**Kick-off: 90 mm Petri dish with lid**

Food and hospital laboratories pour gel medium into shallow, round, clear dishes, grow bacteria on it and throw the dish away. Our customers want one that works by hand and on filling machines. We need a design for 20 million dishes a year, each with its lid. Works cost should be 6 euro cents or less per dish with lid, before packing and sterilising.

**Must fit (ISO 24998, dish 90)**
- Dish: 85 to 91 mm outside, 13 to 20 mm high.
- Lid: inside 1 to 3 mm wider than the dish, 6 to 10.5 mm high, at most 92.5 mm outside.

**In use**
- Normal fill is 20 ml. Keep at least 8 mm between gel and lid.
- Clear view through dish and lid over the middle 65 mm.
- Cultures need air: 50 to 100 mm² of opening in total, however the lid is put on. Falling dust must have no straight way in.
- The lid covers at least 5 mm of the dish's wall. At least 7 mm stays free between its lower edge and the bench, for fingers and grippers.
- Opening takes less than 0.1 N.

**In stacks, either way up**
- Ten closed dishes stand no more than 170 mm high.
- No dish can sit more than 2 mm off centre from the one below.
- A closed dish carries 15 filled ones.
- Dishes lift off singly, without suction, and their viewing faces do not rub.

**General**
- Dish and lid together weigh no more than 18 g.
- Kept and used from -20 to 60 °C. Sterilised once in the pack, by radiation or ethylene oxide. The outside may be wiped with 70% ethanol. No autoclaving, washing or reuse.

**Design reasoning**

**What the dish has to carry**

The forces are small. A filled dish weighs about 15 g plus 20 g of medium, or 0.34 N. Fifteen of them make 5.2 N. I size for 20 dishes, 7 N, because stacks get put on top of stacks.

The harder demands pull against each other. The lid must cover the dish but let air in. It must reach down over the wall but leave room for fingers. Dishes must nest in a stack but never stick. All of this has to fit into a cost of 6 cents.

**A loose lid, and nothing else**

A snap lid would hold better when the dish is turned over. But it needs an undercut in both pieces and a deliberate pull, and the brief allows only 0.1 N. A loose lid needs only its own weight lifted: 7.1 g, or 0.07 N. It goes on at any rotation, which also suits a machine. So there are two pieces, with no catch, gasket or bought part. The price is that the user must hold both pieces when turning a dish over.

**Clear, cheap and used once**

Polypropylene is hazy. Polycarbonate is clear and would survive an autoclave, but nobody asks for that. The two pieces hold 14.3 cm³, which is 17 g of polycarbonate. At an assumed 3.5 euros a kilo, that resin alone costs 6 cents. Medical-grade crystal polystyrene is clear, softens only at about 90 °C and takes both kinds of sterilising. At an assumed 2 euros a kilo, 15 g costs 3 cents. Both pieces use it.

**How thin the walls can go**

Walls, floor and panel are all 0.8 mm. At 1.0 mm the pair would weigh nearly 19 g, over the limit. At 0.6 mm a floor keeps only 42% of its bending stiffness (0.75³), and the melt has a harder run.

The volume works out as follows:
- Base: floor 4.7, wall 2.7 and foot 0.1 cm³.
- Lid: panel 5.2, skirt 1.4 and ridge 0.1 cm³.
- Together, before rounding, 14.3 cm³ × 1.05 g/cm³ = 15 g.

**Setting the two heights**

The base is 88 mm across the rim and 14 mm high. Its floor is 85 mm across inside, so 20 ml lies 3.5 mm deep. That leaves 9.1 mm up to the lid's ribs. A 13 mm base would leave 8.1 mm, which an uneven pour uses up. A 20 mm base would make ten dishes 211 mm high.

The lid is 92 mm across and 7.5 mm high. It covers 5.85 mm of wall and leaves 8.15 mm free above the bench. The standard's lowest lid, 6 mm, would cover only 4.35 mm. Its highest, 10.5 mm, would leave only 5.15 mm for the fingers.

**Letting air in at any rotation**

If the panel lay flat on the rim, the dish would be nearly sealed. Notches in the rim would vent it, but they would break up the edge that I want for ejecting the piece. Instead, three radial ribs inside the lid, 120° apart, rest on the rim. Three contacts cannot rock; with four, one would usually hang free.

The ribs are 0.25 mm high. With the lid centred, the slit is therefore 0.25 × 269 mm = 67 mm². Pushed fully to one side, the skirt closes part of it, and I estimate that 55 mm² stays open. Air comes up inside the skirt and in over the rim, so dust has no straight way down.

The lid can shift 0.87 mm sideways before its skirt touches the rim. The ribs must still bear then. Their crests start at 42.0 mm radius, and the rim's inner edge, at 43.2 mm, comes no further in than 42.3 mm.

Each crest is 0.61 mm wide and crosses a 0.8 mm rim. If one rib took the whole 7 N, the pressure would be 7 / 0.49 = 14 MPa, against a short-term strength of about 40 MPa.

**Stacks that stay put and come apart**

A flat-bottomed dish would scratch its viewing face on the bench and could cling to the lid below. So the base stands on a foot ring 0.6 mm high, which continues the line of the wall. The lid carries a ridge of the same height outside it. The foot is 86.5 mm across and the ridge 87.9 mm inside at its root, which gives 0.7 mm of play a side. The foot's outer edge and the ridge's root both have a 0.2 mm radius, so the edge does not ride up on the root.

Five gaps, 12 mm wide, break both rings and let air under a dish as it lifts. The ridge does the foot's work when a dish stands upside down on the bench.

The foot bears about 0.8 mm inside the middle of the rim. Stack weight therefore passes down near the edge and does not press on the middle of the panel.

**Moulding 20 million pairs**

Thermoforming is quick, but it thins the wall as it draws the sheet, and it cannot form solid ribs on one face only. Injection moulding gives an even wall and all the small features in one shot. With eight cavities for each piece and an estimated 7 s cycle, a year's work is 20,000,000 / 8 × 7 s = 4,900 hours.

The process asks for draft and no undercuts. Walls lean out 3°. The ribs, the gaps and the inner flanks of the rings have 10°. The parting line runs at the open edge, where a stripper ring pushes on the square rim, so no ejector pin marks the floor.

A gate in the centre would fill most evenly, but it would sit in the middle of the view. I put it near the edge, at 40 mm radius on the base and 40.5 mm on the lid. The melt then runs about 96 mm at the longest, 120 times the wall thickness. The gate's scar lies in a dimple 0.15 mm deep, and a low pad on the other face keeps the thickness there at 0.8 mm. A valve-gated hot runner leaves no sprue to trim or waste, which serves the cost aim.

**From mould to sleeve**

1. A robot takes both pieces from the mould.
2. The base is set down, open side up.
3. The lid is lowered until its ribs touch; the draft of the skirt guides it.
4. Closed dishes are stacked, sleeved and sterilised.

**Check against the brief**

- Works cost of 6 cents: not shown. Resin takes about 3 cents; machine time, moulds and labour must be costed before release. Polystyrene, 0.8 mm walls, two pieces and trim-free moulding serve it.
- Dish to ISO 24998: met, 88 mm across (85 to 91) and 14 mm high (13 to 20).
- Lid to ISO 24998: met, 2.4 mm wider inside than the dish (1 to 3), 7.5 mm high (6 to 10.5), 92 mm outside (at most 92.5).
- Gel to lid, 8 mm: met, 9.1 mm under the ribs.
- Clear middle, 65 mm: met, 76 mm inside the base's gate pad and 77 mm inside the lid's.
- Air opening, 50 to 100 mm²: met unloaded with the lid centred, 67 mm². Not sure with it pushed to one side: 0.03 mm off the ribs' height uses up the margin of the estimated 55 mm². That tolerance and the sag under a full stack must be worked out, then tested. If they take too much, the ribs must grow; 0.3 mm would give 81 mm² centred.
- Dust: met, the way in runs inside the skirt and turns over the rim. Upside down, the skirt can collect dust, but the turn remains.
- Wall covered, 5 mm: met, 5.85 mm.
- Free below the lid, 7 mm: met, 8.15 mm.
- Opening force, under 0.1 N: met with a dry lid, 0.07 N. With condensate in the slit, to be tested.
- Ten dishes, 170 mm: met, 10 × 15.05 + 0.6 = 151 mm.
- Off centre, 2 mm: met, about 1.6 mm with both plays taken up the same way.
- Carrying 15 filled dishes: not shown. Three ribs sharing 5.2 N press at only 3.5 MPa, but creep at 60 °C and the sag of the lid's edge are to be calculated and tested.
- Lifting singly: gaps provided, to be tested with warm, damp dishes.
- Viewing faces not rubbing: met, held 0.6 mm apart.
- Mass, 18 g: met, 15 g.
- Temperature, -20 to 60 °C: met by the unloaded material, which softens only at about 90 °C. Clarity after sterilising and wiping: to be tested.

**Weak spots**

- The lid's edge spans 91 mm between ribs, and any sag there narrows the slit. Until the sag is known, the air opening under a stack is not shown.
- The edge gate fills the near wall long before the far one, so roundness needs watching. Filling and warping must be calculated before the moulds are cut.
- The valve pin must close flush: a pip higher than 0.75 mm would lift the dish off its foot.
- Polystyrene will not survive an autoclave, a flame or solvents such as acetone.

design.py (build123d, millimetres) builds the pieces and their assembly, and ends with product, the parts list, where each made piece names the folder of its shop programs. Its other words: bodies: what moves as one, the first standing still; joints: a tree, each at 0 in the pose drawn; after: joints that move first; loose: taken away before the rest moves; order: each copy with the way it comes from, and how far; show: about six seconds of the product at work; yearly: how many are made in a year; spec: the ratings, loads, sizes and flows of such a product; turn: leaves its place by turning.

FILE: design.py
from math import cos, radians, sin, tan

from build123d import *


# Both mouldings
WALL = 0.8  # also the thickness of floor and panel
DRAFT = 3
SLOPE = tan(radians(DRAFT))
RIB_DRAFT = 10  # on ring, gaps, ribs and dimple
CORNER_R, ROOT_R = 0.4, 0.2  # inside corners, and roots and edges of ring and ribs
RING_W, RING_H, GAPS, GAP_W = 0.7, 0.6, 5, 12  # foot and stacking ridge, and the air gaps that break them
DIMPLE_D, PAD_D = 2, 4  # the gate lies in a dimple beside one gap; a pad inside keeps the wall's thickness there
DIMPLE_DEPTH = 0.15  # sinks the gate's scar below the face

# Base: standard face "dish 90"
BASE_D, BASE_H = 88, 14
BASE_GATE_R = 40
FOOT_R = BASE_D / 2 - BASE_H * SLOPE  # outside: the wall runs on as the foot

# Lid: standard face "dish 90 lid"
LID_D, LID_H = 92, 7.5
LID_GATE_R = 40.5
STACK_PLAY = 0.7  # a side, between the ridge and the foot of the dish above
RIDGE_R = FOOT_R + STACK_PLAY + RING_H * tan(radians(RIB_DRAFT)) + RING_W  # outside
VENTS, VENT_R, VENT_W = 3, 42, 0.7  # ribs from this radius out to the skirt
VENT_H = 0.25  # the slit that they leave between rim and panel
VENT_ANGLE = 3 * 360 / GAPS  # the first rib lies in line with a gap

BASE_SPIN, LID_SPIN = -91, 50
BEARING, LEAN = 5, 12.5
LID_Z = (RIDGE_R - ROOT_R) * sin(radians(LEAN)) + ROOT_R * (1 - cos(radians(LEAN)))
LID_X = BASE_D / 2 + ((BASE_H - LID_Z) * cos(radians(LEAN)) - RING_H) / sin(radians(LEAN))
LEANING = Rot(0, 0, BEARING) * Pos(LID_X, 0, LID_Z) * Rot(0, LEAN, 0)

# Closing: a hand lifts the lid, turns it over about PIVOT and lowers it until the vents lie on the rim
CLOSED_H = BASE_H + VENT_H + WALL + RING_H
LIFT, FLIP = 35, 180 + LEAN
TURNS = (0, 45, 90, 135, FLIP)
SKEW = tan(radians(LEAN / 2)) / 2
PIVOT = Rot(0, 0, BEARING) * Pos(LID_X / 2 + (CLOSED_H - LID_Z) * SKEW, 0, (CLOSED_H + LID_Z) / 2 + LID_X * SKEW)
SKIRT = (LEANING * Pos(0, -LID_D / 2, LID_H / 2)).position  # where the fingers hold it
GRIP_Z = (CLOSED_H - LID_H) / 2  # they hold the base midway between the bench and the closed lid's skirt
LID_N, DISH_N = 0.07, 0.15  # weights


def tray(diameter, height, ring_r, gate_r):
    """A shallow tray, open side up, that stands on a broken ring and is gated near the floor's edge."""
    rim_r, floor_z = diameter / 2, RING_H + WALL
    heel = (rim_r - (height - RING_H) * SLOPE, RING_H)
    corner = (rim_r - WALL - (height - floor_z) * SLOPE, floor_z)
    root = (ring_r - RING_W - RING_H * tan(radians(RIB_DRAFT)), RING_H)
    with BuildPart() as part:
        with BuildSketch(Plane.XZ) as section:
            Polygon((0, RING_H), heel, (rim_r, height), (rim_r - WALL, height), corner, (0, floor_z), align=None)
            Polygon(root, (ring_r - RING_W, 0), (ring_r, 0), (ring_r + RING_H * SLOPE, RING_H), align=None)  # ring
            fillet(section.vertices().sort_by_distance(corner)[0], CORNER_R)
            fillet(section.vertices().group_by(Axis.Y)[1].sort_by(Axis.X)[1:], ROOT_R)
            fillet(section.vertices().sort_by_distance((ring_r, 0))[0], ROOT_R)
        revolve(axis=Axis.Z)
        for k in range(GAPS):  # air gaps
            with BuildSketch(Plane.YZ.rotated((0, 0, k * 360 / GAPS))) as gap:
                Trapezoid(GAP_W, RING_H, 90 - RIB_DRAFT, align=(Align.CENTER, Align.MIN))
                fillet(gap.vertices().group_by(Axis.Y)[-1], CORNER_R)
            extrude(amount=rim_r, mode=Mode.SUBTRACT)
        with Locations((gate_r, 0, floor_z + DIMPLE_DEPTH / 2)):  # pad opposite the gate
            Cone(PAD_D / 2, DIMPLE_D / 2, DIMPLE_DEPTH)
        with BuildSketch(Plane.XY.offset(RING_H)):  # gate dimple
            with Locations((gate_r, 0)):
                Circle(DIMPLE_D / 2)
        extrude(amount=DIMPLE_DEPTH, taper=RIB_DRAFT, mode=Mode.SUBTRACT)
        fillet(part.edges(Select.LAST).sort_by(Axis.Z)[-1], DIMPLE_DEPTH)
    return part.part


def make_base():
    return tray(BASE_D, BASE_H, FOOT_R, BASE_GATE_R)


def make_lid():
    vent_l = LID_D / 2 - WALL - VENT_R  # its outer end is buried in the skirt
    panel = Plane.XY.offset(RING_H + WALL)
    with BuildPart() as lid:
        add(tray(LID_D, LID_H, RIDGE_R, LID_GATE_R))
        with BuildSketch(panel):  # vent ribs
            with PolarLocations(VENT_R + vent_l / 2, VENTS, VENT_ANGLE):
                Rectangle(vent_l, VENT_W)
        extrude(amount=VENT_H, taper=RIB_DRAFT)
        fillet(lid.edges().filter_by(GeomType.LINE).filter_by(lambda edge: panel.contains(edge.center())), ROOT_R)
    return lid.part


def lid_act(name, joint, curve):
    """One move of the lid by its skirt; only its weight resists."""
    return {"act": name, "joint": joint, "from": curve[0][0], "to": curve[-1][0], "grip": "Lid-1", "at": SKIRT,
            "hold": "Base-1", "by": [], "curve": curve, "source": "worked"}


if __name__ == "__main__":
    assembly = Compound(children=[
        Rot(0, 0, BASE_SPIN) * make_base(),  # Base-1
        LEANING * Rot(0, 0, LID_SPIN) * make_lid(),  # Lid-1
    ])

product = {
    "name": "90 mm vented Petri dish with lid",
    "yearly": 20_000_000,
    "pieces": {
        "Base": {"folder": "base", "material": "PS medical", "finish": "clear"},
        "Lid": {"folder": "lid", "material": "PS medical", "finish": "clear"},
    },
    "bodies": {"base": ["Base-1"], "lid": ["Lid-1"]},
    "joints": [
        # The lid is free, and closes at any rotation about its own axis. This is one way of the hand,
        # from leaning (turn 0) to closed (turn FLIP, slide 0), and only slide 0 is a stop
        {"name": "lid", "type": "turn-slide", "on": "base", "moves": "lid", "loose": True,
         "at": PIVOT.position, "axis": [0, 0, 1], "about": [sin(radians(BEARING)), -cos(radians(BEARING)), 0],
         "range": {"slide": [0, LIFT], "turn": [0, FLIP]}, "after": {"lid.slide": LIFT, "lid.turn": FLIP}},
    ],
    "order": [{"put": ["Base-1"]}, {"put": ["Lid-1"], "from": [0, 0, 1], "travel": LIFT}],
    "show": [
        {"move": {"lid.slide": LIFT}, "seconds": 1},
        {"move": {"lid.turn": FLIP}, "seconds": 2},
        {"move": {"lid.slide": 0}, "seconds": 1.5},
        {"move": {"lid.slide": LIFT}, "seconds": 1},
        {"move": {"lid.slide": 0}, "seconds": 1},
    ],
    "spec": {
        "mates": [["Base-1", "dish 90"], ["Lid-1", "dish 90 lid"]],
        "wetted": ["Base-1", "Lid-1"], "meets": ["water"], "range_c": [-20, 60], "grams": 15,
        # A stack of 20 filled dishes bears on the rim through three ribs; here at one place
        "loads": [{"on": "Base-1", "newtons": 7, "way": [0, 0, -1], "at": [-(BASE_D - WALL) / 2, 0, BASE_H]}],
        "acts": [
            {"act": "lift", "mate": "dish 90", "grip": "Base-1", "at": [0, -FOOT_R - GRIP_Z * SLOPE, GRIP_Z],
             "by": [], "curve": [[0, DISH_N], [LIFT, DISH_N]], "source": "worked"},
            lid_act("lift lid off", "lid.slide", [[0, LID_N], [LIFT, LID_N]]),
            lid_act("turn lid over", "lid.turn", [[a, round(-LID_N * cos(radians(a)), 3)] for a in reversed(TURNS)]),
            lid_act("turn lid back", "lid.turn", [[a, round(LID_N * cos(radians(a)), 3)] for a in TURNS]),
            lid_act("put lid on", "lid.slide", [[LIFT, -LID_N], [0, -LID_N]]),
        ],
    },
}
